**Kick-off: belt-driven alternator for small farm vehicles**

Makers of small tractors need a permanent magnet DC alternator with a V-pulley. It charges the 24 V lead-acid battery, feeds the lamps and turns the radiator fan. We plan 20,000 a year.

**Output**
- 2,000 W at 28 V (71 A) at 4,000 rpm, continuously in air up to 40 °C. In air up to 80 °C it may give less but must protect itself.
- Charging starts by 2,000 rpm.
- 27.5 to 29 V at the battery at normal temperature.
- At most 1 mA drawn from the battery when parked.

**Duty**
- Runs up to 6,000 rpm and survives 7,200 rpm.
- Belt pull on the shaft up to 500 N. Calculated bearing life at least 5,000 hours at 4,000 rpm.
- Works in field dust and splashed water.

**Size**
- At most 230 mm long, and 170 mm across apart from the mounting arms.
- At most 3 kg, so that a fitter can hold it in one hand while the bolt goes in.

**What it must fit**
- Engine bracket: M12 pivot bolt through two 13 mm holes, 87.5 mm from the shaft, with 83 mm between the inner faces of the feet.
- Belt strap: M8 bolt in a 9 mm hole, opposite the pivot and also 87.5 mm from the shaft.
- Belt: ISO 4183 section A on an 83 mm pulley, which sets the speed ratio. The groove's centre is 46.5 mm ahead of the front foot's inner face.
- Radiator fan, behind: 40 mm pilot, 3 mm high, and four M6 threads on a 78 mm circle. The fan weighs up to 0.5 kg and takes up to 1 N m.
- Cables: M6 lugs for plus and earth. Minus is the engine's earth. The vehicle has a 125 A fuse.

Processes and suppliers are open.

The designer's answer:

## What 71 A and a belt ask for

At 4,000 rpm the output takes 2,000 / 419 = 4.8 N m. With about 470 W of estimated losses it is 5.9 N m. I expect about 7 N m near 3,000 rpm, and the radiator fan adds 1, so the drive is checked at 8 N m.

The belt runs 42.5 mm ahead of the front bearing's centre, and the bearings stand 75.5 mm apart. The front one therefore carries 500 × 118 / 75.5 = 781 N and the rear one 281 N.

Magnets cannot be turned down. Voltage rises with speed, so regulation and fault current shape the whole machine.

## Choices that set the layout

| Choice | Taken | Alternative | Why it loses |
|---|---|---|---|
| Regulation | Three diodes and three thyristors that block surplus | Short the winding when the battery is full | 77 A rms flows with no load: 3 × 77² × 0.025 ohm = 445 W of waste |
| Poles | 12 | 6 | The stator's back iron must double from 4.5 to 9 mm, which adds about 0.5 kg |
| Copper | 7.1 mm² a conductor | Half of that | Saves about 0.6 kg, but winding loss doubles from 210 to 420 W |
| Rotor | Inside the stator | Magnet shell outside it | The stator loses its seat in the housings, and its heat must leave through the middle |

Two housings clamp the stator core between them with four M5 bolts. The core's outside stays exposed to the air between their rims. Fan and pulley sit in front, the rectifier sits behind under a cover, and the radiator fan's wheel is last.

## Getting 28 V early without too much current late

Twelve poles give 400 Hz at 4,000 rpm. With one slot per pole and phase there are 36 slots. Seven conductors a slot make 42 turns a phase.

I estimate 28 V a phase at 4,000 rpm, or about 64 V rectified without load. Charging then starts near 4,000 × 28 / 64 = 1,750 rpm.

Reactance limits the current. The slot mouths are 1.5 mm wide and 3.5 mm deep to add to it. At an estimated 145 µH a phase it is 0.364 ohm at 400 Hz, so a short circuit carries 28 / 0.364 = 77 A rms. Voltage and reactance rise together, so this hardly changes with speed.

At full load each phase carries 71 / 1.35 = 53 A rms. Ten 0.95 mm wires in parallel give 7.1 mm², hence 7.5 A/mm². They fill about half of the lined slot.

## Keeping magnets on and the gap open

NdFeB magnets 3.9 mm thick are glued to a laminated core inside a 0.5 mm stainless sleeve. Taken as a full ring at 6,000 rpm, they load the sleeve with 7,500 × 0.0039 × 0.0325² × 628² / 0.0005 = 24 MPa. Its own mass adds 4 MPa.

The sleeve is 70 mm across in a 71 mm bore, which leaves 0.5 mm a side. The core has 0.08 mm of play on diameter in each housing.

## Holding the shaft

The front bearing is a 6203. Its outer ring stands 0.2 mm proud, so a screwed plate clamps it and fixes the rotor both ways. The rear 6202 has 1.5 mm of float for heat and stack tolerance, with an O-ring against creep.

With a 9.5 kN rating, front bearing life is (9,500 / 781)³ = 1,800 million turns, or 7,500 hours at 4,000 rpm. Belt bending at that bearing is 500 × 42.5 = 21 N m, which gives 44 MPa in the 17 mm shaft. Even tripled for the shoulder and press fit, that is 132 MPa, under the 250 MPa or so that C45 bears in rotating bending.

The pulley's key has 9 mm of straight flank and stands 2 mm into the hub. At 8 N m it sees 8,000 / 8.5 / 18 = 52 MPa.

## A live heat sink in an earthed body

Thyristors press into the rear housing, which is minus. Diodes press into a separate finned ring, which is battery plus. A moulded carrier holds that ring 3 mm off the housing, and bushes keep the earthed screws away from it.

The fan draws air through the cover's slots, past the fins, through the rotor and over the coil ends, and throws it out in front. A thermistor beside one thyristor lowers the output when the seat runs hot.

The plus stud lies sunk in the cover, clear of the turning wheel, and leaves 7 mm for lugs.

## Pieces and how 20,000 a year are made

| Piece | Material | Process and what it asks |
|---|---|---|
| Front and rear housing | aluminium A380 | Die-cast; draft, vents along the pull, stator and bearing seats bored in one chucking |
| Heat sink, rear wheel | aluminium A380 | Die-cast; stock on machined faces |
| Stator and rotor core | electrical steel M400-50A | Stamped 0.5 mm sheets, stacked; one outline throughout |
| Winding | copper | Wound, inserted, varnished |
| Slot liner; wedge | aramid paper; pultruded GRP | Die-cut and creased; sawn strip |
| Coil band | glass cloth and resin | Wound on a mandrel |
| Magnets | NdFeB | Pressed, sintered, ground |
| Rotor sleeve | stainless steel 304 | Cut from drawn tube |
| Shaft | steel C45 | Turned, knurled, keyseats milled, seats ground |
| Pulley | cast iron | Sand-cast, turned, broached |
| Fan, bearing plate | steel DC01 | Stamped |
| Phase links | copper ETP | Stamped, tinned |
| Spacers; terminal pillar | free-cutting steel; brass | Turned |
| Carrier, bushes | BMC | Injection-moulded |
| Rear cover | PA6-GF30 V0 | Injection-moulded; 2 mm wall |
| Regulator board | FR4 | Etched, assembled, trimmed to 28.2 V, varnished |

Bearings, semiconductors, thermistor, the board's feed pin, O-ring, keys, sleeving and fasteners are bought.

## Building it against the magnets' pull

1. Line, wind, wedge and varnish the stator. Build and balance the rotor, then press on the rear bearing.
2. Press the thyristors into the rear housing, then fit the O-ring and stator.
3. Fit the front bearing and its plate, and press the shaft through.
4. Bring the rear end over the rotor in a guide fixture that holds the shaft's centres. Tighten the four bolts.
5. Fit spacers, keys, fan, pulley and nut.
6. Press diodes and feed pin into the heat sink, fit its plus stud and pillar, and coat it with the terminal capped and the pins' ends masked. Fit carrier, heat sink, links and board; solder, then varnish the joints.
7. Fit cover, rear wheel and nut.

## Check against the brief

The model that follows still lacks the fitting cradle, the winding's heat switches, the deeper belt groove, the stator stack's tolerance and the regulator's shut-off for running without a battery; all five hold up its release.

- **71 A at 4,000 rpm:** to be tested. I expect about 80 A.
- **Continuous in 40 °C air:** to be tested. The estimate holds to about 45 °C.
- **Protection in 80 °C air:** to be tested. I expect about 45 A there.
- **Charging by 2,000 rpm:** to be tested; 1,750 rpm calculated. Only about 12 A is expected at 2,000 rpm.
- **27.5 to 29 V:** to be tested. The setting is 28.2 V, but the thermistor takes it below 27.5 V when the rectifier is hot.
- **1 mA when parked:** to be tested; 0.55 mA estimated.
- **6,000 and 7,200 rpm:** to be tested as a complete rotor. The sleeve sees about 40 MPa at 7,200 rpm by calculation, 35 of it from the magnets.
- **Belt pull and bearing life:** met by calculation, 7,500 hours against 5,000. The limit would allow 894 N, which leaves 113 N for weights and the magnets' pull. Grease life in heat is to be tested.
- **Length:** met, 204.5 mm of 230.
- **Width:** met, 152 mm of 170 over the bolt bosses.
- **Mass:** missed. I estimate 5.4 kg (stator 2.4, rotor 0.9, pulley, fan, wheel, spacers and bearings 0.8, housings 0.8, the rest 0.5) and keep the copper for the sake of heat. Half the copper would still leave 4.8 kg, so a cradle must carry the alternator while the pivot bolt goes in. What it grips and where it rests have to be worked out from the room around the engine's bracket. Question to the buyer: will 5.4 kg do with it, or should the output fall?
- **Dust and splashes:** to be tested. The body is open and the live heat sink lies under the air slots. Only bearing seals, varnish and the rectifier's coat protect it. Wet dust could bridge the 3 mm or less from sink to housing and start a fire, so the finished rectifier has a baked epoxy coat, 0.05 mm thick, on all but its contact faces and the pins' solder ends, and those ends are varnished once soldered; the heat tests must include both.
- **Bracket and strap:** nominal sizes met, with 83 mm between the feet and the 13 mm pivot and 9 mm strap holes 87.5 mm from the shaft. The 83 mm includes the stator stack, so the stack's tolerance appears there. A short stack would not go over the bracket: the buyer must give a tolerance for the 83 mm, and the stack's must be set to it before release.
- **Belt:** place met, 46.5 mm ahead of the foot face. The 13 mm groove at 34 degrees reaches its 11 mm datum width 3.3 mm down, with 8.2 mm left below. ISO 4183 asks for 8.7, so it must be cut 0.5 mm deeper. The pulley is 83 mm outside but 76.5 mm at the datum, which sets the ratio. Question to the buyer: which of them is the 83 mm? For the datum, the pulley must grow to 89.5 mm.
- **Radiator fan:** pilot (40 mm, 3 mm high) and threads (four M6 on 78 mm) met. Running with the fan is to be tested.
- **Cables:** met, M6 for plus and earth. I expect at most about 105 A, under the 125 A fuse; that is to be tested.

Two more hazards stay open. A shorted winding keeps carrying current until the engine stops. It could catch fire, so heat switches in the coil end must sound a buzzer that tells the driver to stop the engine, which must not cut out by itself on the move. This warning is missed. Tests with a shorted coil must settle the switches' number, places and trip temperature and show that the warning comes in time. Their wire's way out past the rectifier has to be worked out, and the vehicle needs a wire and the buzzer for them. Without a battery the output is unsmoothed and can peak near 28 × 2.45 × 1.5 = 103 V at 6,000 rpm, which endangers lamps and electronics. How the regulator then shuts off has to be worked out before release.

design.py (build123d, millimetres) builds the pieces and their assembly, and ends with product, the parts list, where each made piece names the folder of its shop programs. Its other words: bodies: what moves as one, the first standing still; joins: how the copies of a body hold; joints: a tree, each at 0 in the pose drawn; order: each copy with the way it comes from, and how far; show: about six seconds of the product at work; stands: false if it is held, hung or bolted down; mounted: what a wall, door or bench holds; part_of: the larger machine; in_place: wound, tied or threaded where it sits; yearly: how many are made in a year; spec: the ratings, loads, sizes and flows of such a product. Part 1 of 2:

FILE: design.py
"""Belt-driven permanent magnet alternator with rectifier and regulator: 28 V, 2000 W at 4000 rpm.

Worked out hot, it charges from 1750 rpm and gives its 71 A from 3300. The winding's reactance levels the current off at 95 A
at the top speed of 6000 rpm, and a thermistor cuts it back when the rectifier runs hot. Fuse and belt guard belong to the vehicle.
Pieces are drawn about the shaft's axis, Z, which runs rearward from the front housing's face; +X points to the feet.
"""
from functools import cache
from math import acos, cos, degrees, radians, sin, tan

from build123d import *


# Both housings
AXIS_HEIGHT, FOOT_LEAN = 76, 135  # the feet point 135 degrees from the top
BODY_R, ROOM_R = 67.5, 62
FRONT_RIM, REAR_RIM, BACK, BACK_WALL = 42, 58, 96, 4
DRAFT, REAR_DRAFT, CORE_DRAFT, STOCK = 1.5, 2, 2.5, 0.5
LEAD_IN, LEAD_IN_ANGLE = 0.5, 30  # at the mouth of every seat
BOLT_R, BOLT_ANGLES, BOLT_HOLE, BOSS_R = 68, (45, 135, 225, 315), 6, 8
BOSS_FRONT, BOSS_REAR, SOCKET_ROOM = 18.5, 86, 13.2
LUG_R = 87.5  # from the shaft to the pivot and to the ear's hole
FOOT_R, FOOT_HOLE, FOOT_SPREAD, LEG_GROOVE = 13.5, 13, 36, 9.5  # takes an M12 pivot bolt
EAR_R, EAR_HOLE, EAR_SPREAD = 12.5, 9, 28  # takes an M8 clamp bolt
LUG_T, LUG_ROOT, PAD_H = 13.5, 52, 1.5
REAR_FOOT, REAR_FOOT_T, PLINTH_ROOT, PLINTH_X = 99.5, 12.5, 55, 69
FRONT_PAD, REAR_PAD = LUG_T + PAD_H, REAR_FOOT - PAD_H  # the milled faces between the feet
FRONT_EYES = (LUG_R, FOOT_R, FOOT_HOLE), (-LUG_R, EAR_R, EAR_HOLE)
VENT_W, NOTCH_IN = 9, 60
FRONT_VENTS = (10, 23), 60, 29.5, 0, DRAFT  # degrees from the middle of a side, inner radius, from z, to z, draft
REAR_VENTS = (12, 27), 59, 67, BACK, REAR_DRAFT
RING_R, HUB_R, HUB_FRONT, SPOKE_W, CHANNEL_W, CHANNEL_FLOOR = 53, 24.5, 1.5, 16, 10, 8
THROAT_R = 46.5  # the cone that leads the air to the fan
RIB_Z, RIB_STEPS = 74, (-20, 0, 20, 40, 60)  # cooling ribs inside the back wall, degrees from each thyristor
EARTH_R, EARTH_TOP = 59, 114  # a cable's lug lies clear above the foot

# Bearings, ISO 15, sealed both sides: bore, outside, width, inner ring's outside
FRONT_BEARING, FRONT_BEARING_Z = (17, 40, 12, 24.4), 5
REAR_BEARING, REAR_BEARING_Z, FLOAT = (15, 35, 11, 21.4), 81, 1.5
REAR_HUB, REAR_FLOOR = REAR_BEARING_Z - 1, REAR_BEARING_Z + REAR_BEARING[2] + FLOAT
O_RING_Z, O_RING_CORD, O_GROOVE_D, O_GROOVE_W = 86.5, 1.5, 37.4, 2  # keeps the floating ring from creeping
FRONT_LIP_D, REAR_LIP_D = 31, 26
PLATE_Z, PLATE_T, PLATE_SCREW_R, PLATE_EAR, PLATE_HOLE = FRONT_BEARING_Z + FRONT_BEARING[2], 4, 27.5, 6.5, 32
FRONT_HUB = PLATE_Z - 0.2  # the outer ring stands proud, so that the plate clamps it

# Stator: 36 slots, three phases in star; the stack is drawn solid and the wires as the room they fill
STATOR_R, STATOR_PLAY, STATOR_BORE_R, STACK_Z, STACK = 63.5, 0.08, 35.5, 31.5, 34
SLOTS, TOOTH, SLOT_OUT, SLOT_CORNER = 36, 3, 59, 1.25
SLOT_IN, SLOT_MOUTH = 39, 1.5  # deep, narrow mouths add the reactance that limits the current
LINER_T, LINER_OUT, WEDGE_W, WEDGE_T = 0.18, 2, 3.5, 0.8
COIL_IN, COIL_OUT, COIL_END, COIL_GAP = 40.5, 59, 13, 2.5
LEAD_R, LEAD_D, LEAD_TOP = 35, 3.9, 116
LEAD_SLEEVE_Z, LEAD_SLEEVE_L = 79, 32  # from the coil end past the heat sink
BAND_Z, BAND_L, BAND_T, BAND_SEAT, BAND_TAPER = 67.5, 24, 0.5, 11, 1.5

# Rotor: 12 poles, 0.5 mm clear of the stator
POLES, ROTOR_R, MAGNET_T, MAGNET_W, GLUE = 12, 30.5, 3.9, 13.8, 0.05
ROTOR_HUB_R, ROTOR_YOKE_R, ROTOR_SPOKE_W = 14.5, 26, 3.5
SLEEVE_BORE, SLEEVE_T = 69, 0.5  # holds the magnets with 35 MPa at the overspeed of 7200 rpm

# Shaft and what it carries
SHAFT_FRONT, SHAFT_REAR, SHAFT_D, KNURL_GRIP = -54.5, 150, 21, 0.08  # knurls are drawn plain
COLLAR_D, COLLAR_L, STEP_CHAMFER = 24, 4, 0.7  # the rotor core is pressed up to the collar
FRONT_THREAD, FRONT_RELIEF = (16, 1.5), (13.7, -36.5, -33.5)  # M16 x 1.5; relief: diameter, from, to
REAR_THREAD, REAR_RELIEF = (12, 1.25), (10, 137, 139.5)  # M12 x 1.25
SEAT_GRIP, SLIP = 0.01, 0.04  # bearing seats m5; what slides on has its play off the shaft
KEY_W, KEY_L, KEY_IN_SHAFT, KEY_IN_HUB = 5, 14, 3, 2.3  # DIN 6885 A 5 x 5 x 14
KEYSEATS = (FRONT_BEARING[0] / 2 - KEY_IN_SHAFT, -24), (REAR_BEARING[0] / 2 - KEY_IN_SHAFT, 127.5)  # floor, middle
PULLEY_R, PULLEY_FRONT, PULLEY_BACK, PULLEY_HUB_R = 41.5, -41, -22, 16
DISH_R, DISH_FLOOR_R, DISH_FLOOR, DISH_BLEND = 35, 25, -36, 6
GROOVE_W, GROOVE_DEPTH, GROOVE_ANGLE = 13, 11.5, 34  # ISO 4183 section A, for a cogged belt
FAN_Z, FAN_T, FAN_BEND, BLADES, BLADE_H = -18, 1.2, 1.2, 11, 13.5
BLADE_X, BLADE_TIP, BLADE_HEEL, BLADE_TOP = 36.5, -39, -17, -21.5  # a blade's outer face, and its ends along Y
TOOTH_TIP_X, TOOTH_ROOT, RELIEF_X = 31, (23.5, -28.5), 32.5
DIMPLE_Y, DIMPLE_Z, DIMPLE_D, DIMPLE_H = -26, 6, 3, 0.7  # stands clear of the bend
SPACER_D, SPACER_NECK_D = 28, 24
REAR_SPACER_D, SPACER_PLAY = 20, 0.2
WHEEL_R, WHEEL_FACE, WHEEL_T = 47, 147, 4
WHEEL_Z, WHEEL_HUB_R, WHEEL_SEAT, WHEEL_CUP_R = 119, 13, 139.5, 16  # hub, and the cup that takes the nut
PILOT_R, PILOT_H, WHEEL_PCD, WHEEL_BOSS_D, WHEEL_THREAD_L = 20, 3, 78, 12.5, 9.5  # pilot and four M6 for a radiator fan
ROTOR_POSE, NUT_POSE = 16.5, 23.5

# Rear cover
COVER_R, COVER_FLAT, COVER_BACK, COVER_WALL = 59, 51.5, 134, 2
HOOD_ANGLE, HOOD_AT, HOOD_R = 235, 56.5, 15.5
POST_R, POST_ANGLES, POST_TOP = 36, (95, 215, 335), 116
WELL_R, WELL_MOUTH, WELL_OPENING = 11, 18, (-50, -130)  # the plus terminal's well, open to the far side for the cable
INLET_IN, INLET_SHORT, INLET_OUT, INLET_ANGLE = 27, 41, 53, 7.5

# Rectifier and regulator, soft-soldered with an iron
# At 71 A the thyristors' seats are estimated at 55 K over the air; the thermistor holds them under 125 C by lowering the output.
PHASE_ANGLES, THYRISTOR_STEP, LEAD_STEP = (35, 155, 275), 30, -11
THYRISTOR_ANGLES, LEAD_ANGLES = ([a + step for a in PHASE_ANGLES] for step in (THYRISTOR_STEP, LEAD_STEP))
DIODE_R, THYRISTOR_R, CAN_SEAT, CAN_D, CAN_H, PIN_OFFSET = 46, 31, 12.7, 12.77, 8, 3.5  # half-inch knurled press-fit cans
DIODE_PIN, CATHODE_PIN, GATE_PIN, THYRISTOR_TOP = 1.8, 2.4, 1, 103
SENSOR_R, SENSOR_ANGLE, SENSOR_WELL, SENSOR_DEPTH, SENSOR_PITCH = 20.5, THYRISTOR_ANGLES[1], 3.3, 6, 2  # the thermistor, in heat paste
SINK_Z, SINK_H, SINK_IN, SINK_OUT = 99, 10, 43, 47.5
DIODE_Z, THYRISTOR_Z = SINK_Z + SINK_H - CAN_H, THYRISTOR_TOP - CAN_H
FIN_R, FIN_T, FIN_H, FIN_STEPS = 54.5, 3.2, 30, (17, 26, 35, 65, 74, 83, 92, 101)  # degrees on from each diode
SINK_SCREW_R, SINK_SCREW_ANGLES, SINK_HOLE = 48, (85, 205, 325), 7.3  # the sink's coat takes 0.05 mm a side
BUSH_D, BUSH_T, SPIGOT_D, SPIGOT_H = 12, 2.5, 7, 4.7
CARRIER_IN, CARRIER_OUT, REST_D, REST_STEP = 41.3, 45.5, 5, 8
STUD_Z, PILLAR_D, PILLAR_BORE, PILLAR_L = 103.5, 14, 6.5, 10.5
LINK_Z, LINK_T, LINK_IN, LINK_W = 113, 1.5, 31, 10
BOARD_Z, BOARD_T, BOARD_R, BOARD_BORE_R = 107, 1.6, 30, 12.5
BOARD_SCREW_R, BOARD_SCREW_ANGLES = 24, (112, 232, 352)
PIN_PLAY, PIN_SLIDE, SENSOR_HOLE = 0.3, 1.4, 0.8  # slots in link and board let a thyristor stand 12 degrees off either way
FEED_R, FEED_ANGLE, FEED_PIN, FEED_LUG_H = 27.5, 252, 1.3, 5  # the pin that takes plus to the board

TAP_DRILL, TAP_RUN_OUT = {3: 2.5, 4: 3.3, 5: 4.2, 6: 5}, 2.5
UP = (Align.CENTER, Align.CENTER, Align.MIN)


def polar(r, angle):
    return r * cos(radians(angle)), r * sin(radians(angle))


def slope(angle):
    return tan(radians(angle))


def around(r, angles, z=0):
    """Places on a circle, each with its X pointing outward."""
    return [Rot(Z=a) * Pos(r, 0, z) for a in angles]


def outline(points, plane=Plane.XY):
    """A face through (u, v) corners; (u, v, radius) is a rounded one."""
    with BuildSketch(plane) as face:
        with BuildLine():
            Polyline([p[:2] for p in points], close=True)
        make_face()
        for u, v, radius in (p for p in points if len(p) == 3):
            fillet(face.vertices().sort_by_distance((u, v, 0))[0], radius)
    return face.sketch


def mirrored(half):
    """A face that is symmetric about X, from the corners of one half."""
    return outline([(x, -y, *radius) for x, y, *radius in half if y] + half[::-1])


def turned(*points):
    """The solid of revolution of an (r, z) section."""
    with BuildPart() as body:
        revolve(outline(points, Plane.XZ), Axis.Z)
    return body.part


def drafted(sketch, start, end, angle, edge=0):
    """The sketch, true at z = start, drawn to z = end; it narrows by angle (widens, if negative), and its far edge is rounded."""
    way = 1 if end > start else -1
    with BuildPart() as body:
        extrude(Pos(Z=start) * sketch, abs(end - start), dir=(0, 0, way))
        sides = [f for f in body.faces() if abs(f.normal_at().Z) < 0.5]
        draft(sides, Plane((0, 0, start), z_dir=(0, 0, way)), angle)
        if edge:
            fillet(body.faces().sort_by(Axis.Z)[-(way > 0)].edges(), edge)
    return body.part


def peg(d, start, end, angle, edge=0):
    with BuildSketch() as disc:
        Circle(d / 2)
    return drafted(disc.sketch, start, end, angle, edge)


def tube(outside, bore, length):
    with BuildPart() as body:
        Cylinder(outside / 2, length, align=UP)
        Hole(bore / 2)
    return body.part


def seat(d, mouth, floor):
    """A bore from z = mouth to floor, with a lead-in."""
    lead = LEAD_IN / slope(LEAD_IN_ANGLE) * (1 if floor > mouth else -1)
    return turned((0, mouth), (d / 2 + LEAD_IN, mouth), (d / 2, mouth + lead), (d / 2, floor), (0, floor))


def bar(inner, outer, width, corner):
    """A rounded rectangle along X."""
    return mirrored([(inner, width / 2, corner), (outer, width / 2, corner)])


def vee(tip_r, spread, root):
    """A lug's outline: two flanks that pass tip_r from its hole, spread to the body and turn in there."""
    apex = LUG_R + tip_r / sin(radians(spread))
    half = (apex - root) * slope(spread)
    return mirrored([(root - 10, half - 10), (root, half, 4), (apex, 0, tip_r)])


def leg_gap():
    """The opening between a foot's legs."""
    return mirrored([(48, 20.5), (66, 20.5, 3), (77, 12.5, 1), (73.5, 4, 5)])


def boss_outline():
    """A through-bolt's boss, which flares into the body's wall."""
    with BuildSketch() as boss:
        with BuildLine():
            crown = CenterArc((BOLT_R, 0), BOSS_R, -80, 160)
            flare = JernArc(crown @ 1, crown % 1, 4, -55)
            Polyline(flare @ 1, (ROOM_R - 4, (flare @ 1).Y), (ROOM_R - 4, -(flare @ 1).Y), ((flare @ 1).X, -(flare @ 1).Y))
            mirror(flare, Plane.XZ)
        make_face()
    return boss.sketch


def side_vents(angles, inner, start, end, angle):
    """Two pairs of vents on each side, open along the pull; their flare rounds the ribs between them."""
    half = [(inner, VENT_W / 2, 0.5), (BODY_R - 2, VENT_W / 2, 3.5), (BODY_R + 1, VENT_W / 2 + 4)]
    vent = drafted(mirrored(half), start, end, -angle)
    return [p * vent for p in around(0, [side + way * a for side in (90, 270) for way in (-1, 1) for a in angles])]


def leg_groove(side, length, back, floor):
    """Cores out a foot's leg from behind."""
    place = Pos(LUG_R, 0) * Rot(Z=180 - side * FOOT_SPREAD) * Pos(0, -side * LEG_GROOVE)
    return place * drafted(bar(6.5, 6.5 + length, 3.6, 1.5), back, floor, CORE_DRAFT)


def bolt_cores(drill, face, other_face):
    """Tapered pins that core the through-bolts' bosses half way."""
    return [p * peg(drill - 0.3, face, (face + other_face) / 2, CORE_DRAFT) for p in around(BOLT_R, BOLT_ANGLES)]


@cache
def front_lugs():
    """Foot and ear, drawn through to the rim: their flanks carry the die's stepped parting."""
    foot = drafted(vee(FOOT_R + 1, FOOT_SPREAD, LUG_ROOT), FRONT_RIM, 0.5, DRAFT, 1.5)
    ear = drafted(vee(EAR_R + 1, EAR_SPREAD, LUG_ROOT), FRONT_RIM, 0.5, DRAFT, 1.5)
    return [foot, Rot(Z=180) * ear]


def front_pockets():
    """They core out ear and foot from behind."""
    ear = mirrored([(-78.5, 5, 5), (-87, 10.5, 1), (-65, 23.5, 1), (-69.5, 8, 10)])
    return [drafted(ear, FRONT_PAD + STOCK, 6.5, CORE_DRAFT), *(leg_groove(side, 31, FRONT_PAD + STOCK, 4.5) for side in (1, -1))]


def front_gap():
    return drafted(leg_gap(), LUG_T + 2.5, 0, -DRAFT)


@cache
def front_room():
    """The inside of the front housing, as cast."""
    bore, step, hub = FRONT_BEARING[1] / 2 - 0.3, STACK_Z + STOCK, FRONT_HUB + STOCK
    floor, lip = FRONT_BEARING_Z + STOCK, FRONT_LIP_D / 2 - 0.3
    return turned((0, HUB_FRONT), (lip - 0.3, HUB_FRONT), (lip, floor), (bore - 0.5, floor), (bore, hub), (33, hub), (33.5, 12.5, 1), (54.5, 11, 1),
                  (56, 5, 1), (ROOM_R - 1, 5, 1), (ROOM_R, step), (STATOR_R - 0.6, step), (STATOR_R - 0.3, FRONT_RIM), (0, FRONT_RIM))


@cache
def front_openings():
    """The steel of the outer die half that opens the front housing's windows."""
    with BuildSketch() as quarter:
        Circle(RING_R)
        Circle(HUB_R, mode=Mode.SUBTRACT)
        with Locations((SPOKE_W / 2, SPOKE_W / 2)):
            Rectangle(RING_R, RING_R, align=Align.MIN, mode=Mode.INTERSECT)
        fillet(quarter.vertices(), 3)
    cone = turned((RING_R + 1, 1.5), (THROAT_R, 12), (THROAT_R - 0.5, PLATE_Z + 3), (RING_R + 1, PLATE_Z + 3))
    window = drafted(quarter.sketch, 0, PLATE_Z + 2, CORE_DRAFT) - cone
    notch = drafted(bar(NOTCH_IN, 72, 8, 1.5), BOSS_FRONT, 0, -CORE_DRAFT)
    drain = drafted(bar(NOTCH_IN - 1, 64, 4.5, 1), 11, 0, -CORE_DRAFT)
    return ([p * window for p in around(0, BOLT_ANGLES)] + [p * notch for p in around(0, BOLT_ANGLES)]
            + [p * drain for p in around(0, (-10, 10))] + bolt_cores(TAP_DRILL[5], BOSS_FRONT, FRONT_RIM)
            + [Pos(x, 0) * peg(hole - STOCK, -PAD_H, FRONT_PAD + STOCK, CORE_DRAFT) for x, _, hole in FRONT_EYES])


@cache
def front_casting():
    nose_r = BODY_R - FRONT_RIM * slope(DRAFT)
    recess = drafted(outline([(-59, 2, 1.5), (-76.5, 2, 1.5), (-78.5, 12.5, 1.5), (-54, 25.5, 1.5)]), 0, 3, 15)
    with BuildPart() as lugs:
        add(front_lugs())
        add(turned((BODY_R + 0.7, LUG_T, 1.5), (110, LUG_T), (110, FRONT_RIM), (BODY_R + 0.2, FRONT_RIM)), mode=Mode.SUBTRACT)
        add(front_gap(), mode=Mode.SUBTRACT)
        add([recess, recess.mirror(Plane.XZ)], mode=Mode.SUBTRACT)
        for x, r, _ in FRONT_EYES:
            with Locations((x, 0)):
                add([peg(2 * r - 0.2, LUG_T, -PAD_H, DRAFT, 0.8), peg(2 * r - 0.2, LUG_T, FRONT_PAD + STOCK, DRAFT)])
    with BuildPart() as housing:
        add(turned((0, HUB_FRONT), (19, HUB_FRONT), (23, 4), (46, 4), (49.5, 1), (RING_R, 1), (RING_R + 0.3, 0), (RING_R + 4.5, 0),
                   (RING_R + 5, 2.5), (nose_r, 2.5, 7.5), (BODY_R, FRONT_RIM), (0, FRONT_RIM)))
        add(side_vents(*FRONT_VENTS), mode=Mode.SUBTRACT)
        add(lugs.part - peg(2 * RING_R + 2, 0, FRONT_RIM, 0.1))
        with Locations(around(0, BOLT_ANGLES)):
            add(drafted(boss_outline(), FRONT_RIM, BOSS_FRONT, DRAFT, 0.8))
            add(drafted(bar(22, RING_R - 0.5, CHANNEL_W, 3), CHANNEL_FLOOR, 0, -CORE_DRAFT), mode=Mode.SUBTRACT)
        add([front_room(), *front_pockets(), *bolt_cores(TAP_DRILL[5], FRONT_RIM, BOSS_FRONT)], mode=Mode.SUBTRACT)
        add(front_openings(), mode=Mode.SUBTRACT)
    return housing.part


def make_front_housing():
    with BuildPart() as housing:
        add(front_casting())
        for d, z in ((FRONT_LIP_D, 0), (70, FRONT_HUB)):
            with Locations((0, 0, z)):
                Cylinder(d / 2, 10, align=UP, mode=Mode.SUBTRACT)
        add([seat(FRONT_BEARING[1], FRONT_HUB, FRONT_BEARING_Z), seat(2 * STATOR_R, FRONT_RIM, STACK_Z)], mode=Mode.SUBTRACT)
        for x, _, hole in FRONT_EYES:
            with Locations((x, 0, FRONT_PAD)):
                Cylinder(FOOT_R, 2, align=UP, mode=Mode.SUBTRACT)
                Hole(hole / 2)
        with Locations(around(BOLT_R, BOLT_ANGLES)):
            Hole(5 / 2)  # M5
        with Locations(around(PLATE_SCREW_R, BOLT_ANGLES)):
            Hole(4.5 / 2)
    return housing.part


@cache
def rear_lug():
    """The rear foot, drawn through to the rim, where it forms the plinth."""
    return drafted(vee(FOOT_R + 1.5, FOOT_SPREAD, PLINTH_ROOT), REAR_RIM, REAR_FOOT + REAR_FOOT_T, DRAFT, 1.5)


def plinth_step():
    """The room between the feet, for the engine's bracket."""
    with BuildPart() as step:
        extrude(outline([(PLINTH_X, REAR_RIM), (110, REAR_RIM), (110, REAR_FOOT), (PLINTH_X + 1, REAR_FOOT, 2)], Plane.XZ), 60, both=True)
    return step.part


@cache
def rear_room():
    """The inside of the rear housing, as cast."""
    bore, step, wall = REAR_BEARING[1] / 2 - 0.3, STACK_Z + STACK - STOCK, BACK - BACK_WALL
    floor, lip = REAR_FLOOR - STOCK, REAR_LIP_D / 2 - 0.3
    with BuildPart() as room:
        add(turned((0, REAR_RIM), (STATOR_R - 0.3, REAR_RIM), (STATOR_R - 0.6, step), (ROOM_R, step), (ROOM_R - 2.8, wall, 0.5), (22, wall, 1.5),
                   (21.5, REAR_HUB, 1), (bore, REAR_HUB), (bore - 0.5, floor), (lip, floor), (lip - 0.3, BACK), (0, BACK)))
        with Locations(around(SINK_SCREW_R, SINK_SCREW_ANGLES)):
            add(peg(10, wall, wall - 6, 4), mode=Mode.SUBTRACT)
        with Locations(around(0, [a + turn for a in THYRISTOR_ANGLES for turn in RIB_STEPS])):
            add(drafted(bar(18.5, 37.5, 3.4, 1.4), wall, RIB_Z, CORE_DRAFT), mode=Mode.SUBTRACT)
        with Locations(around(LEAD_R, LEAD_ANGLES)):
            add(peg(9, wall, BACK, 15))  # funnels for the leads
    return room.part


@cache
def rear_openings():
    """The steel of the outer die half that opens the rear housing's windows and cored holes."""
    with BuildSketch() as sector:
        Circle(55.5)
        Circle(43, mode=Mode.SUBTRACT)
        add(outline([(0, 0), polar(70, -19), polar(70, 19)]), mode=Mode.INTERSECT)
        fillet(sector.vertices(), 3)
    inside, top = BACK - BACK_WALL, REAR_FOOT + REAR_FOOT_T
    inlet = drafted(sector.sketch, BACK, inside, 5)
    return ([p * inlet for p in around(0, range(55, 300, 60))] + bolt_cores(BOLT_HOLE, BOSS_REAR, REAR_RIM)
            + [Pos(60.5, y) * peg(8.4, top, REAR_RIM + 8, DRAFT) for y in (-29, 29)]  # they core out the legs' roots
            + [p * peg(CAN_SEAT - 0.8, THYRISTOR_TOP, THYRISTOR_Z + STOCK, CORE_DRAFT) for p in around(THYRISTOR_R, THYRISTOR_ANGLES)]
            + [Pos(LUG_R, 0) * peg(FOOT_HOLE - STOCK, top + PAD_H, REAR_PAD - STOCK, CORE_DRAFT)])


@cache
def rear_casting():
    top = REAR_FOOT + REAR_FOOT_T
    with BuildPart() as foot:
        add(rear_lug())
        add(plinth_step(), mode=Mode.SUBTRACT)
        add(drafted(leg_gap(), REAR_RIM, top, -1), mode=Mode.SUBTRACT)
        add(peg(2 * COVER_R + 1.5, BACK, top, -DRAFT), mode=Mode.SUBTRACT)
        with Locations((LUG_R, 0)):
            add([peg(2 * FOOT_R - 0.5, REAR_FOOT, REAR_PAD - STOCK, DRAFT), peg(2 * FOOT_R - 0.5, REAR_FOOT, top + PAD_H, DRAFT, 0.8)])
        add([leg_groove(side, 25, top + PAD_H, REAR_FOOT + 3.5) for side in (1, -1)], mode=Mode.SUBTRACT)
    with BuildPart() as housing:
        add(peg(2 * BODY_R, REAR_RIM, BACK, REAR_DRAFT, 4.5))
        add(side_vents(*REAR_VENTS), mode=Mode.SUBTRACT)
        add(foot.part)
        with Locations(around(0, BOLT_ANGLES)):
            add(drafted(boss_outline(), REAR_RIM, BOSS_REAR, DRAFT, 1.5))
        with Locations(around(BOLT_R, BOLT_ANGLES)):
            add(peg(SOCKET_ROOM, BOSS_REAR, top, -DRAFT), mode=Mode.SUBTRACT)
        for r, angles, d, z in ((THYRISTOR_R, THYRISTOR_ANGLES, 19.5, THYRISTOR_TOP), (POST_R, POST_ANGLES, 9.2, POST_TOP), (BOARD_SCREW_R, BOARD_SCREW_ANGLES, 7, BOARD_Z)):
            with Locations(around(r, angles)):
                add(peg(d, BACK, z, DRAFT))
        with Locations(polar(SENSOR_R, SENSOR_ANGLE)):
            add(peg(9, BACK, THYRISTOR_TOP, DRAFT))
        with Locations((EARTH_R, 0)):  # earth terminal
            add(peg(12.5, BACK - BACK_WALL, EARTH_TOP + STOCK, DRAFT))
            add(peg(TAP_DRILL[6] - 0.3, EARTH_TOP + STOCK, BACK, CORE_DRAFT), mode=Mode.SUBTRACT)
        add([rear_room(), *bolt_cores(BOLT_HOLE, REAR_RIM, BOSS_REAR)], mode=Mode.SUBTRACT)
        add(rear_openings(), mode=Mode.SUBTRACT)
    return housing.part


def make_rear_housing():
    with BuildPart() as housing:
        add(rear_casting())
        add([seat(2 * STATOR_R, REAR_RIM, STACK_Z + STACK), seat(REAR_BEARING[1], REAR_HUB, REAR_FLOOR)], mode=Mode.SUBTRACT)
        Cylinder(REAR_LIP_D / 2, BACK + 1, align=UP, mode=Mode.SUBTRACT)
        with Locations((0, 0, O_RING_Z)):
            Cylinder(O_GROOVE_D / 2, O_GROOVE_W, mode=Mode.SUBTRACT)
        with Locations(around(THYRISTOR_R, THYRISTOR_ANGLES)):
            add(seat(CAN_SEAT, THYRISTOR_TOP, THYRISTOR_Z), mode=Mode.SUBTRACT)
        with Locations((*polar(SENSOR_R, SENSOR_ANGLE), THYRISTOR_TOP)):
            Hole(SENSOR_WELL / 2, SENSOR_DEPTH)
        with Locations((EARTH_R, 0, EARTH_TOP)):
            Cylinder(8, 2, align=UP, mode=Mode.SUBTRACT)
        with Locations((LUG_R, 0, REAR_PAD - 2)):
            Cylinder(FOOT_R, 2, align=UP, mode=Mode.SUBTRACT)
            Hole(FOOT_HOLE / 2)
        for r, angles, d in ((BOLT_R, BOLT_ANGLES, BOLT_HOLE), (SINK_SCREW_R, SINK_SCREW_ANGLES, 4)):
            with Locations(around(r, angles, BACK)):
                Hole(d / 2)
        for places, d, depth in REAR_TAPS:
            with Locations(places):
                add(tapped(d, depth), mode=Mode.SUBTRACT)
    return housing.part


REAR_TAPS = [(around(POST_R, POST_ANGLES, POST_TOP), 4, 10), (around(BOARD_SCREW_R, BOARD_SCREW_ANGLES, BOARD_Z), 3, 8),
             ([Pos(EARTH_R, 0, EARTH_TOP)], 6, 12)]  # places, thread, depth


def tapped(d, depth):
    """A blind tapped hole under z = 0, with the drill's run-out and point."""
    core, floor = TAP_DRILL[d] / 2, -depth - TAP_RUN_OUT
    return turned((0, 0), (d / 2, 0), (d / 2, -depth), (core, -depth), (core, floor), (0, floor - core * slope(20)))


def slot_half_width(x, inset=0):
    return x * slope(180 / SLOTS) - (TOOTH / 2 + inset) / cos(radians(180 / SLOTS))


def slot_outline(start, inset=0):
    """A stator slot between parallel teeth, from the radius start outward."""
    end, corner = SLOT_OUT - inset, SLOT_CORNER - inset
    return mirrored([(start, slot_half_width(start, inset)), (end, slot_half_width(end, inset), corner)])


def make_stator_core():
    with BuildSketch() as groove:  # a weld groove, with the ridge that takes the bead
        add(outline([(STATOR_R - 1, -4), (STATOR_R + 1, -5.5), (STATOR_R + 1, 5.5), (STATOR_R - 1, 4)]))
        with Locations((STATOR_R - 2.3, 0)):
            Circle(2, mode=Mode.SUBTRACT)
    with BuildPart() as core:
        with BuildSketch():
            Circle(STATOR_R - STATOR_PLAY / 2)
            Circle(STATOR_BORE_R, mode=Mode.SUBTRACT)
            with PolarLocations(0, SLOTS):
                add(slot_outline(SLOT_IN), mode=Mode.SUBTRACT)
            with PolarLocations(STATOR_BORE_R, SLOTS):
                Rectangle(8, SLOT_MOUTH, mode=Mode.SUBTRACT)
            with PolarLocations(0, 12, BOLT_ANGLES[0]):
                add(groove.sketch, mode=Mode.SUBTRACT)
        extrude(amount=STACK)
    return core.part


def make_slot_liner():
    with BuildPart() as liner:
        with BuildSketch():
            add(slot_outline(SLOT_IN + WEDGE_T))
            add(slot_outline(SLOT_IN, LINER_T), mode=Mode.SUBTRACT)
        extrude(amount=STACK + 2 * LINER_OUT)
    return liner.part


def make_slot_wedge():
    with BuildPart() as wedge:
        Box(WEDGE_T, WEDGE_W, STACK + 2 * LINER_OUT, align=UP)
    return wedge.part


def make_winding():
    """The room that the copper fills: slots, two coil ends and three leads; the star point lies in the rear end."""
    rear = STACK + COIL_GAP
    with BuildPart() as lead:
        with BuildLine(Plane.XZ) as path:
            FilletPolyline((COIL_IN + 3, rear + COIL_END / 2), (LEAD_R, rear + COIL_END / 2), (LEAD_R, LEAD_TOP - STACK_Z), radius=4)
        with BuildSketch(Plane(path.line @ 0, z_dir=path.line % 0)):
            Circle(LEAD_D / 2)
        sweep()
    with BuildPart() as winding:
        with BuildSketch(Plane.XY.offset(-COIL_GAP - 5)):
            with PolarLocations(0, SLOTS):
                add(slot_outline(SLOT_IN + WEDGE_T, LINER_T))
        extrude(amount=STACK + 2 * COIL_GAP + 10)
        for near, far in ((-COIL_GAP, -COIL_GAP - COIL_END), (rear, rear + COIL_END)):
            add(turned((COIL_IN, near), (COIL_OUT, near, 1), (COIL_OUT, far, 5), (COIL_IN, far, 4)))
        with Locations(around(0, LEAD_ANGLES)):
            add(lead.part)
    return winding.part


def make_coil_band():
    """Black glass-cloth band round the rear coil end; the air that passes the rotor must come by the heat sink."""
    inside = [(COIL_OUT + 0.02, 0), (COIL_OUT + 0.02, BAND_SEAT), (COIL_OUT - BAND_TAPER, BAND_L)]
    return turned(*inside, *[(r + BAND_T, z) for r, z in inside[::-1]])


def make_rotor_core():
    with BuildSketch() as passages:
        Circle(ROTOR_YOKE_R)
        Circle(ROTOR_HUB_R, mode=Mode.SUBTRACT)
        with PolarLocations(0, 3):
            Rectangle(2 * ROTOR_R, ROTOR_SPOKE_W, mode=Mode.SUBTRACT)
        fillet(passages.vertices(), 2)
    with BuildPart() as core:
        with BuildSketch():
            Circle(ROTOR_R)
            with PolarLocations(ROTOR_R, POLES, 180 / POLES):
                Rectangle(2, 1.6)  # ribs that space and drive the magnets
            Circle(SHAFT_D / 2, mode=Mode.SUBTRACT)
            add(passages.sketch, mode=Mode.SUBTRACT)
        extrude(amount=STACK)
    return core.part


def make_magnet(stock=0):
    with BuildPart() as magnet:
        with BuildSketch() as section:
            Circle(ROTOR_R + GLUE + MAGNET_T + stock)
            Circle(ROTOR_R + GLUE - stock, mode=Mode.SUBTRACT)
            with Locations((ROTOR_R, 0)):
                Rectangle(20, MAGNET_W, mode=Mode.INTERSECT)
            fillet([v for v in section.vertices() if abs(v.Y) > 1], 0.4)
        extrude(amount=STACK)
    return magnet.part


def make_rotor_sleeve():
    return tube(SLEEVE_BORE + 2 * SLEEVE_T, SLEEVE_BORE, STACK)


CENTRE_D = 5
SHAFT_STEPS = [  # diameter, and the z at which it ends
    (FRONT_THREAD[0], FRONT_RELIEF[1]), (FRONT_RELIEF[0], FRONT_RELIEF[2]), (FRONT_BEARING[0] - SLIP, FRONT_BEARING_Z - 1),
    (FRONT_BEARING[0] + SEAT_GRIP, PLATE_Z), (SHAFT_D - 0.2, STACK_Z), (SHAFT_D + KNURL_GRIP, STACK_Z + STACK), (COLLAR_D, STACK_Z + STACK + COLLAR_L),
    (SHAFT_D - 0.2, REAR_BEARING_Z), (REAR_BEARING[0] + SEAT_GRIP, REAR_BEARING_Z + REAR_BEARING[2] + 1), (REAR_BEARING[0] - SLIP, REAR_RELIEF[1]),
    (REAR_RELIEF[0], REAR_RELIEF[2]), (REAR_THREAD[0], SHAFT_REAR)]


def make_shaft():
    starts = [SHAFT_FRONT] + [z for _, z in SHAFT_STEPS]
    with BuildPart() as shaft:
        add(turned((0, SHAFT_FRONT), *[(d / 2, z) for (d, end), start in zip(SHAFT_STEPS, starts) for z in (start, end)], (0, SHAFT_REAR)))
        rims = shaft.edges().filter_by(GeomType.CIRCLE).sort_by(Axis.Z)
        chamfer([rims[0], rims[-1]], 1)
        for z in (FRONT_RELIEF[2], REAR_RELIEF[1]):
            chamfer(shaft.edges().filter_by_position(Axis.Z, z - 0.1, z + 0.1).sort_by(SortBy.LENGTH)[-1], STEP_CHAMFER)
        for z, way in ((SHAFT_FRONT, 1), (SHAFT_REAR, -1)):  # 60 degree centres
            add(turned((0, z), (CENTRE_D / 2, z), (0, z + way * CENTRE_D / 2 * slope(60))), mode=Mode.SUBTRACT)
        for floor, z in KEYSEATS:
            with BuildSketch(Plane.YZ.offset(floor)):
                with Locations((0, z)):
                    SlotOverall(KEY_L, KEY_W, rotation=90)
            extrude(amount=KEY_W, mode=Mode.SUBTRACT)
    return shaft.part


GROOVE_Z = (PULLEY_FRONT + PULLEY_BACK) / 2
GROOVE_FLOOR_W = GROOVE_W - 2 * GROOVE_DEPTH * slope(GROOVE_ANGLE / 2)


def keyed_bore(d=FRONT_BEARING[0]):
    with BuildSketch() as bore:
        Circle(d / 2)
        Rectangle(d / 2 + KEY_IN_HUB, KEY_W, align=(Align.MIN, Align.CENTER))
    return bore.sketch


def make_pulley():
    floor_r, bore_r = PULLEY_R - GROOVE_DEPTH, FRONT_BEARING[0] / 2
    with BuildPart() as pulley:
        add(turned((bore_r, DISH_FLOOR), (DISH_FLOOR_R, DISH_FLOOR, DISH_BLEND), (DISH_R, PULLEY_FRONT, DISH_BLEND), (PULLEY_R, PULLEY_FRONT, 1),
                   (PULLEY_R, PULLEY_BACK, 1), (PULLEY_HUB_R, PULLEY_BACK, 0.8), (PULLEY_HUB_R, FAN_Z), (bore_r + LEAD_IN, FAN_Z), (bore_r, FAN_Z - LEAD_IN)))
        add(turned((PULLEY_R, GROOVE_Z - GROOVE_W / 2), (floor_r, GROOVE_Z - GROOVE_FLOOR_W / 2), (floor_r, GROOVE_Z + GROOVE_FLOOR_W / 2),
                   (PULLEY_R, GROOVE_Z + GROOVE_W / 2)), mode=Mode.SUBTRACT)
        extrude(keyed_bore(), PULLEY_FRONT, mode=Mode.SUBTRACT)
    return pulley.part


BEND_X = BLADE_X - FAN_T - FAN_BEND


def make_fan():
    tooth = [TOOTH_ROOT, (TOOTH_TIP_X, BLADE_TIP), (BEND_X, BLADE_TIP), (BEND_X, BLADE_HEEL), (RELIEF_X, BLADE_HEEL)]
    bend_top = FAN_T + FAN_BEND
    with BuildPart() as blade:
        with BuildSketch(Plane.YZ.offset(BEND_X)):
            add(outline([(BLADE_TIP, 0), (BLADE_HEEL, 0), (BLADE_HEEL, FAN_T), (BLADE_TIP, FAN_T)]))
        revolve(axis=Axis((BEND_X, 0, bend_top), (0, -1, 0)), revolution_arc=90)
        with BuildSketch(Plane.YZ.offset(BLADE_X - FAN_T)):
            add(outline([(BLADE_TIP, bend_top), (BLADE_HEEL, bend_top), (BLADE_TOP, BLADE_H, 1), (BLADE_TIP, BLADE_H, 1)]))
        extrude(amount=FAN_T)
        for x, mode in ((BLADE_X - FAN_T, Mode.ADD), (BLADE_X, Mode.SUBTRACT)):
            with Locations(Location((x, DIMPLE_Y, DIMPLE_Z), (0, -90, 0))):
                Cone(DIMPLE_D / 2 + DIMPLE_H, DIMPLE_D / 2, DIMPLE_H, align=UP, mode=mode)
    with BuildPart() as fan:
        with BuildSketch() as disc:
            add(outline([tuple(Vector(p).rotate(Axis.Z, k * 360 / BLADES))[:2] for k in range(BLADES) for p in tooth]))
            fillet([v for v in disc.vertices() if Vector(v).length < Vector(BEND_X, BLADE_HEEL).length - 0.1], 1)
            add(keyed_bore(), mode=Mode.SUBTRACT)
        extrude(amount=FAN_T)
        with PolarLocations(0, BLADES):
            add(blade.part)
    return fan.part


SPACER_L = FRONT_BEARING_Z - FAN_Z - FAN_T
REAR_SPACER_L = WHEEL_Z - REAR_BEARING_Z - REAR_BEARING[2]


def make_front_spacer():
    """Its bevelled end bears on the inner ring alone."""
    with BuildPart() as spacer:
        Cylinder(SPACER_D / 2, SPACER_L, align=UP)
        chamfer(spacer.edges().sort_by(Axis.Z)[-1], (SPACER_D - SPACER_NECK_D) / 2)
        Hole(FRONT_BEARING[0] / 2)
    return spacer.part


def make_rear_spacer():
    return tube(REAR_SPACER_D, REAR_BEARING[0] + SPACER_PLAY, REAR_SPACER_L)


WHEEL_BOLTS = [polar(WHEEL_PCD / 2, a) for a in range(0, 360, 90)]


def wheel_cup():
    """The room for the rear nut, as cast."""
    return peg(2 * WHEEL_CUP_R - 0.4, WHEEL_FACE + PILOT_H, WHEEL_SEAT + STOCK, 3)


def wheel_casting():
    front, face, end, under = WHEEL_FACE - WHEEL_T, WHEEL_FACE + STOCK, WHEEL_FACE + PILOT_H, WHEEL_SEAT - WHEEL_T
    with BuildPart() as wheel:
        add(turned((0, WHEEL_Z - STOCK), (WHEEL_HUB_R - 0.5, WHEEL_Z - STOCK), (WHEEL_HUB_R, under, 1.5), (PILOT_R, under, 2), (PILOT_R + 0.3, front, 2),
                   (WHEEL_R + 0.3, front), (WHEEL_R + STOCK, face), (PILOT_R + STOCK, face), (PILOT_R + 0.3, end), (0, end)))
        add([wheel_cup(), peg(REAR_BEARING[0] - 1, WHEEL_Z - STOCK, WHEEL_SEAT + STOCK, 2)], mode=Mode.SUBTRACT)
        with Locations(WHEEL_BOLTS):
            add(peg(WHEEL_BOSS_D, front, WHEEL_FACE - WHEEL_THREAD_L, 2, 1))
            add(peg(TAP_DRILL[6] - 0.3, WHEEL_FACE - WHEEL_THREAD_L, face, 3), mode=Mode.SUBTRACT)
    return wheel.part


def make_rear_wheel():
    """A keyed flange for a radiator fan; rim, face, pilot, cup and bore are turned."""
    end, bore_r = WHEEL_FACE + PILOT_H, REAR_BEARING[0] / 2
    with BuildPart() as wheel:
        add(wheel_casting())
        add(turned((bore_r + LEAD_IN, WHEEL_Z), (WHEEL_R, WHEEL_Z), (WHEEL_R, WHEEL_FACE - LEAD_IN), (WHEEL_R - LEAD_IN, WHEEL_FACE), (PILOT_R, WHEEL_FACE, 0.4),
                   (PILOT_R, end - LEAD_IN), (PILOT_R - LEAD_IN, end), (WHEEL_CUP_R, end), (WHEEL_CUP_R, WHEEL_SEAT, 0.4), (bore_r, WHEEL_SEAT),
                   (bore_r, WHEEL_Z + LEAD_IN)), mode=Mode.INTERSECT)
        extrude(keyed_bore(REAR_BEARING[0]), end, mode=Mode.SUBTRACT)
        with Locations([(*at, WHEEL_FACE) for at in WHEEL_BOLTS]):
            Hole(6 / 2)  # M6
    return wheel.part


PLATE_W = 2 * (polar(PLATE_SCREW_R, 45)[0] + PLATE_EAR)


def make_bearing_plate():
    with BuildPart() as plate:
        with BuildSketch():
            RectangleRounded(PLATE_W, PLATE_W, PLATE_EAR)
        extrude(amount=PLATE_T)
        Hole(PLATE_HOLE / 2)
        with Locations(around(PLATE_SCREW_R, BOLT_ANGLES)):
            Hole(4 / 2)  # M4
    return plate.part


HOOD_FLANK = degrees(acos((COVER_R - HOOD_R) / HOOD_AT))  # where the hood's straight flank meets the round wall


def cover_outline(inset=0):
    """Round, with a hood over the plus terminal and a flat toward the foot."""
    r, hood_r = COVER_R - inset, HOOD_R - inset
    x, y = polar(hood_r, HOOD_FLANK)
    with BuildSketch() as face:
        Circle(r)
        with Locations((HOOD_AT, 0)):
            Circle(hood_r)
        add(outline([(0, 0), (HOOD_AT, 0), (HOOD_AT + x, y), polar(r, HOOD_FLANK)]))
        fillet(face.vertices().sort_by(Axis.Y)[0], 4 + inset)
    with BuildSketch() as plan:
        add(face.sketch, rotation=HOOD_ANGLE)
        split(bisect_by=Plane.YZ.offset(COVER_FLAT - inset), keep=Keep.BOTTOM)
        fillet(plan.vertices().group_by(Axis.X)[-1], 10 - inset)
    return plan.sketch


AT_STUD = Rot(Z=HOOD_ANGLE) * Pos(HOOD_AT, 0)


def well_outline(wall=0):
    side, mouth = WELL_R + wall, WELL_MOUTH + wall
    return AT_STUD * outline([(-side, -mouth, 4 + wall), (2 * HOOD_R, -mouth), (2 * HOOD_R, side), (-side, side, 4 + wall)])


def terminal_well():
    """Sinks the plus terminal into the hood, away from wheel and radiator fan; its opening keeps the lug from turning."""
    with BuildSketch() as plan:
        add(cover_outline(COVER_WALL + 1))
        add(AT_STUD * outline([(0, 0), *[polar(40, a) for a in WELL_OPENING[::-1]]]))
        add(well_outline(), mode=Mode.INTERSECT)
    return drafted(plan.sketch, COVER_BACK, POST_TOP + COVER_WALL, DRAFT)


def air_inlet(angle):
    """A tapered slot over the fins; those toward the well and the flat are short."""
    short = abs(angle - HOOD_ANGLE) < 20 or polar(INLET_OUT, angle)[0] > COVER_FLAT - 5
    half = [(r, r * slope(INLET_ANGLE / 2), 1.5) for r in (INLET_IN, INLET_SHORT if short else INLET_OUT)]
    return Rot(Z=angle) * drafted(mirrored(half), COVER_BACK - COVER_WALL, COVER_BACK, -3)


@cache
def cover_room():
    under = COVER_BACK - COVER_WALL
    with BuildPart() as room:
        add(drafted(cover_outline(COVER_WALL), BACK, under, DRAFT, 1))
        with Locations(around(POST_R, POST_ANGLES)):
            add(peg(14.5, under, POST_TOP, DRAFT, 1.5), mode=Mode.SUBTRACT)
        add(drafted(well_outline(COVER_WALL), under, POST_TOP, DRAFT), mode=Mode.SUBTRACT)
    return room.part


def make_rear_cover():
    under = COVER_BACK - COVER_WALL
    with BuildPart() as cover:
        add(drafted(cover_outline(), BACK, COVER_BACK, DRAFT, 3))
        add(cover_room(), mode=Mode.SUBTRACT)
        with Locations(around(POST_R, POST_ANGLES)):  # screw wells
            add(peg(10.5, COVER_BACK, POST_TOP + COVER_WALL, DRAFT, 0.5), mode=Mode.SUBTRACT)
            add(peg(4.5, POST_TOP, under, -DRAFT), mode=Mode.SUBTRACT)
        add([air_inlet(a + step) for a in POST_ANGLES for step in range(24, 97, 12)], mode=Mode.SUBTRACT)
        add(peg(2 * WHEEL_HUB_R + 3, under, COVER_BACK, -3), mode=Mode.SUBTRACT)
        add([terminal_well(), AT_STUD * peg(PILLAR_D + 1.5, POST_TOP, POST_TOP + COVER_WALL, -3)], mode=Mode.SUBTRACT)
    return cover.part


def stud_pocket():
    """Takes the plus stud's head and keeps it from turning."""
    with BuildSketch() as head:
        RegularPolygon(5.15, 6, major_radius=False)
    return AT_STUD * drafted(head.sketch, STUD_Z - SINK_Z, 0, -CORE_DRAFT)


@cache
def sink_casting():
    """A finned ring, live at battery plus, with seats for the diodes and the plus stud."""
    fins = [a + step for a in PHASE_ANGLES for step in FIN_STEPS]
    fins = [a for a in fins if abs(a - HOOD_ANGLE) > 20 and polar(FIN_R, a)[0] < COVER_FLAT - 4]
    with BuildPart() as sink:
        add(peg(2 * SINK_OUT, 0, SINK_H, DRAFT))
        add(peg(2 * SINK_IN, 0, SINK_H, -CORE_DRAFT), mode=Mode.SUBTRACT)
        with Locations(around(0, fins)):
            add(drafted(bar(SINK_IN + 1, FIN_R, FIN_T, 1.3), 0, FIN_H, DRAFT))
        with Locations(Rot(Z=HOOD_ANGLE)):
            add(drafted(bar(SINK_IN, HOOD_AT + 8.5, 17, 8), 0, SINK_H, DRAFT))
        with Locations(Rot(Z=FEED_ANGLE)):
            add(drafted(bar(FEED_R - 2.5, SINK_IN + 3.5, 5, 2), 0, FEED_LUG_H, DRAFT))
        add(stud_pocket(), mode=Mode.SUBTRACT)
        with Locations(AT_STUD):
            add(peg(PILLAR_D + 1, SINK_H, SINK_H + STOCK, 10))
            add(peg(6.4, STUD_Z - SINK_Z, SINK_H + STOCK, -CORE_DRAFT), mode=Mode.SUBTRACT)
        for r, angles, boss, hole in ((DIODE_R, PHASE_ANGLES, 18.5, CAN_SEAT - 2), (SINK_SCREW_R, SINK_SCREW_ANGLES, 13, SINK_HOLE)):
            with Locations(around(r, angles)):
                add(peg(boss, 0, SINK_H, DRAFT))
                add(peg(hole, 0, SINK_H, -CORE_DRAFT), mode=Mode.SUBTRACT)
    return sink.part


def make_heat_sink():
    with BuildPart() as sink:
        add(sink_casting())
        with Locations(around(DIODE_R, PHASE_ANGLES)):
            add(seat(CAN_SEAT, SINK_H, SINK_H - CAN_H), mode=Mode.SUBTRACT)
        with Locations(AT_STUD * Pos(Z=SINK_H)):  # the pillar's contact face
            Cylinder(8, 2, align=UP, mode=Mode.SUBTRACT)
        with Locations(polar(FEED_R, FEED_ANGLE)):
            Hole(FEED_PIN / 2)
    return sink.part


CARRIER_T = SINK_Z - BACK


def make_sink_carrier():
    """Insulates the sink from the housing; its tongue shuts the hood's mouth, and its posts carry the phase links."""
    rests = around(0, [a + REST_STEP for a in PHASE_ANGLES])
    with BuildSketch() as plan:
        Circle(CARRIER_OUT)
        with Locations(around(SINK_SCREW_R, SINK_SCREW_ANGLES)):
            Circle(BUSH_D / 2 + 1)
        with Locations(AT_STUD):
            Circle(HOOD_R - COVER_WALL - 0.3)
    with BuildPart() as carrier:
        add(drafted(plan.sketch, 0, CARRIER_T, DRAFT))
        add(peg(2 * CARRIER_IN, 0, CARRIER_T, -DRAFT), mode=Mode.SUBTRACT)
        with Locations(rests):
            add(drafted(bar(LEAD_R - 3, CARRIER_OUT - 1, REST_D + 0.4, 2.5), 0, CARRIER_T, DRAFT))
            add(Pos(LEAD_R, 0) * peg(REST_D, CARRIER_T, LINK_Z - BACK, 1))
        with Locations(around(SINK_SCREW_R, SINK_SCREW_ANGLES)):
            add(peg(SPIGOT_D, CARRIER_T, CARRIER_T + SPIGOT_H, 1))
            add(peg(4.4, 0, CARRIER_T + SPIGOT_H, 0.5), mode=Mode.SUBTRACT)
    return carrier.part


def make_insulating_bush():
    with BuildPart() as bush:
        add(peg(BUSH_D, 0, BUSH_T, DRAFT))
        add(peg(SPIGOT_D + 0.7, BUSH_T, BUSH_T + SPIGOT_H, CORE_DRAFT))
        add(peg(4.4, 0, BUSH_T + SPIGOT_H, 0.5), mode=Mode.SUBTRACT)
    return bush.part


def make_terminal_pillar():
    return tube(PILLAR_D, PILLAR_BORE, PILLAR_L)


LINK_HOLES = [((DIODE_R, 0), DIODE_PIN + PIN_PLAY), (polar(LEAD_R, LEAD_STEP), LEAD_D + PIN_PLAY)]
AT_CATHODE = Rot(Z=THYRISTOR_STEP) * Pos(THYRISTOR_R + PIN_OFFSET, 0)


def pin_slot(pin):
    with BuildSketch() as slot:
        SlotCenterToCenter(PIN_SLIDE, pin + PIN_PLAY, rotation=90)
    return slot.sketch


def link_corners():
    """A band that passes outside the board, with an arm to the diode."""
    half, outer = LINK_W / 2, LINK_IN + LINK_W
    arm = [(outer - 0.5, -half, 2), (DIODE_R + half, -half, 3), (DIODE_R + half, half, 3), (outer - 0.5, half, 2)]
    band = [(outer, 20), (outer, 40), (LINK_IN, 40), (LINK_IN, 20), (LINK_IN, 0), (LINK_IN, -20), (outer, -20)]
    return arm + [(*polar(r, a), 3) for r, a in band]


def make_phase_link():
    """Joins a phase lead to its diode's anode and its thyristor's cathode."""
    with BuildPart() as link:
        extrude(outline(link_corners()) - AT_CATHODE * pin_slot(CATHODE_PIN), LINK_T)
        for at, d in LINK_HOLES:
            with Locations(at):
                Hole(d / 2)
    return link.part


def make_regulator_board():
    with BuildPart() as board:
        add(tube(2 * BOARD_R, 2 * BOARD_BORE_R, BOARD_T))
        with Locations(around(BOARD_SCREW_R, BOARD_SCREW_ANGLES)):
            Hole(3.2 / 2)
        with BuildSketch():
            with Locations(around(THYRISTOR_R - PIN_OFFSET, THYRISTOR_ANGLES)):
                add(pin_slot(GATE_PIN))
            with Locations(around(FEED_R, [FEED_ANGLE])):
                add(pin_slot(FEED_PIN + KNURL_GRIP))
        extrude(amount=BOARD_T, mode=Mode.SUBTRACT)
        with Locations(around(SENSOR_R, [SENSOR_ANGLE])), GridLocations(0, SENSOR_PITCH, 1, 2):
            Hole(SENSOR_HOLE / 2)
    return board.part


# Bought parts. Lock washers are drawn pressed flat, and a bearing as two plain rings without balls or seals
def make_can(*pins):
    """A press-fit semiconductor with pins of (x, diameter, height)."""
    with BuildPart() as can:
        Cylinder(CAN_D / 2, CAN_H, align=UP)
        for x, d, height in pins:
            with Locations((x, 0)):
                Cylinder(d / 2, height, align=UP)
    return can.part


def make_thermistor():
    with BuildPart() as thermistor:
        Cylinder(3 / 2, SENSOR_DEPTH, align=UP)
        with GridLocations(0, SENSOR_PITCH, 1, 2):
            Cylinder(0.5 / 2, 13, align=UP)
    return thermistor.part


def make_o_ring():
    with BuildPart() as ring:
        Torus((REAR_BEARING[1] + O_RING_CORD) / 2, O_RING_CORD / 2)
    return ring.part


def make_feed_pin():
    with BuildPart() as pin:
        Cylinder((FEED_PIN + KNURL_GRIP) / 2, 11, align=UP)
        chamfer(pin.edges().filter_by(GeomType.CIRCLE), 0.2)
    return pin.part


def hexagon(flats, height):
    corner = flats / 2 / cos(radians(30))
    bevel = (corner - flats / 2) * slope(30) + 0.2
    with BuildPart() as body:
        with BuildSketch():
            RegularPolygon(corner, 6)
        extrude(amount=height)
        add(turned((0, 0), (flats / 2 - 0.2, 0), (corner + 0.1, bevel), (corner + 0.1, height - bevel), (flats / 2 - 0.2, height), (0, height)), mode=Mode.INTERSECT)
    return body.part


def make_nut(d, flats, height):
    with BuildPart() as nut:
        add(hexagon(flats, height))
        Hole(d / 2)
    return nut.part


def shank(d, length):
    return turned((0, 0), (d / 2, 0), (d / 2, 0.12 * d - length), (0.38 * d, -length), (0, -length))


def make_bolt(d, length, flats, height):
    with BuildPart() as bolt:
        add([hexagon(flats, height), shank(d, length)])
    return bolt.part

def make_pan_screw(d, length):
    head, height = {3: (5.6, 2.4), 4: (8, 3.1)}[d]
    with BuildPart() as screw:
        add([turned((0, 0), (head / 2, 0), (head / 2, height, 0.55 * height), (0, height)), shank(d, length)])
        with Locations(around(0, (0, 90), height)):
            Box(d, d / 5, height, mode=Mode.SUBTRACT)
    return screw.part


def make_spring_washer(outside, bore, thickness):
    with BuildPart() as washer:
        add(tube(outside, bore, thickness))
        with Locations(Location((outside / 2, 0, thickness / 2), (30, 0, 0))):
            Box(outside / 2, 0.7, 4 * thickness, mode=Mode.SUBTRACT)
    return washer.part


def make_key():
    with BuildPart() as key:
        with BuildSketch():
            SlotOverall(KEY_L, KEY_W)
        extrude(amount=KEY_W)
        chamfer(key.edges().filter_by(Plane.XY), 0.3)
    return key.part


def make_bearing_rings(bore, outside, width, split_d):
    return [turned((split_d / 2, 0), (d / 2, 0, 0.6), (d / 2, width, 0.6), (split_d / 2, width)) for d in (bore, outside)]


if __name__ == "__main__":
    frame = Location(Plane((0, 0, AXIS_HEIGHT), x_dir=(0, 0, 1), z_dir=(1, 0, 0))) * Rot(Z=FOOT_LEAN)
    rotor, over = frame * Rot(Z=ROTOR_POSE), Rot(X=180)
    stud, earth = frame * AT_STUD, frame * Pos(EARTH_R, 0, EARTH_TOP)
    slots, poles = range(0, 360, 360 // SLOTS), range(0, 360, 360 // POLES)
    sink_top, pillar_top = SINK_Z + SINK_H, SINK_Z + SINK_H + PILLAR_L
    front_inner, front_outer = make_bearing_rings(*FRONT_BEARING)
    rear_inner, rear_outer = make_bearing_rings(*REAR_BEARING)
    diode = make_can((0, DIODE_PIN, LEAD_TOP - DIODE_Z))
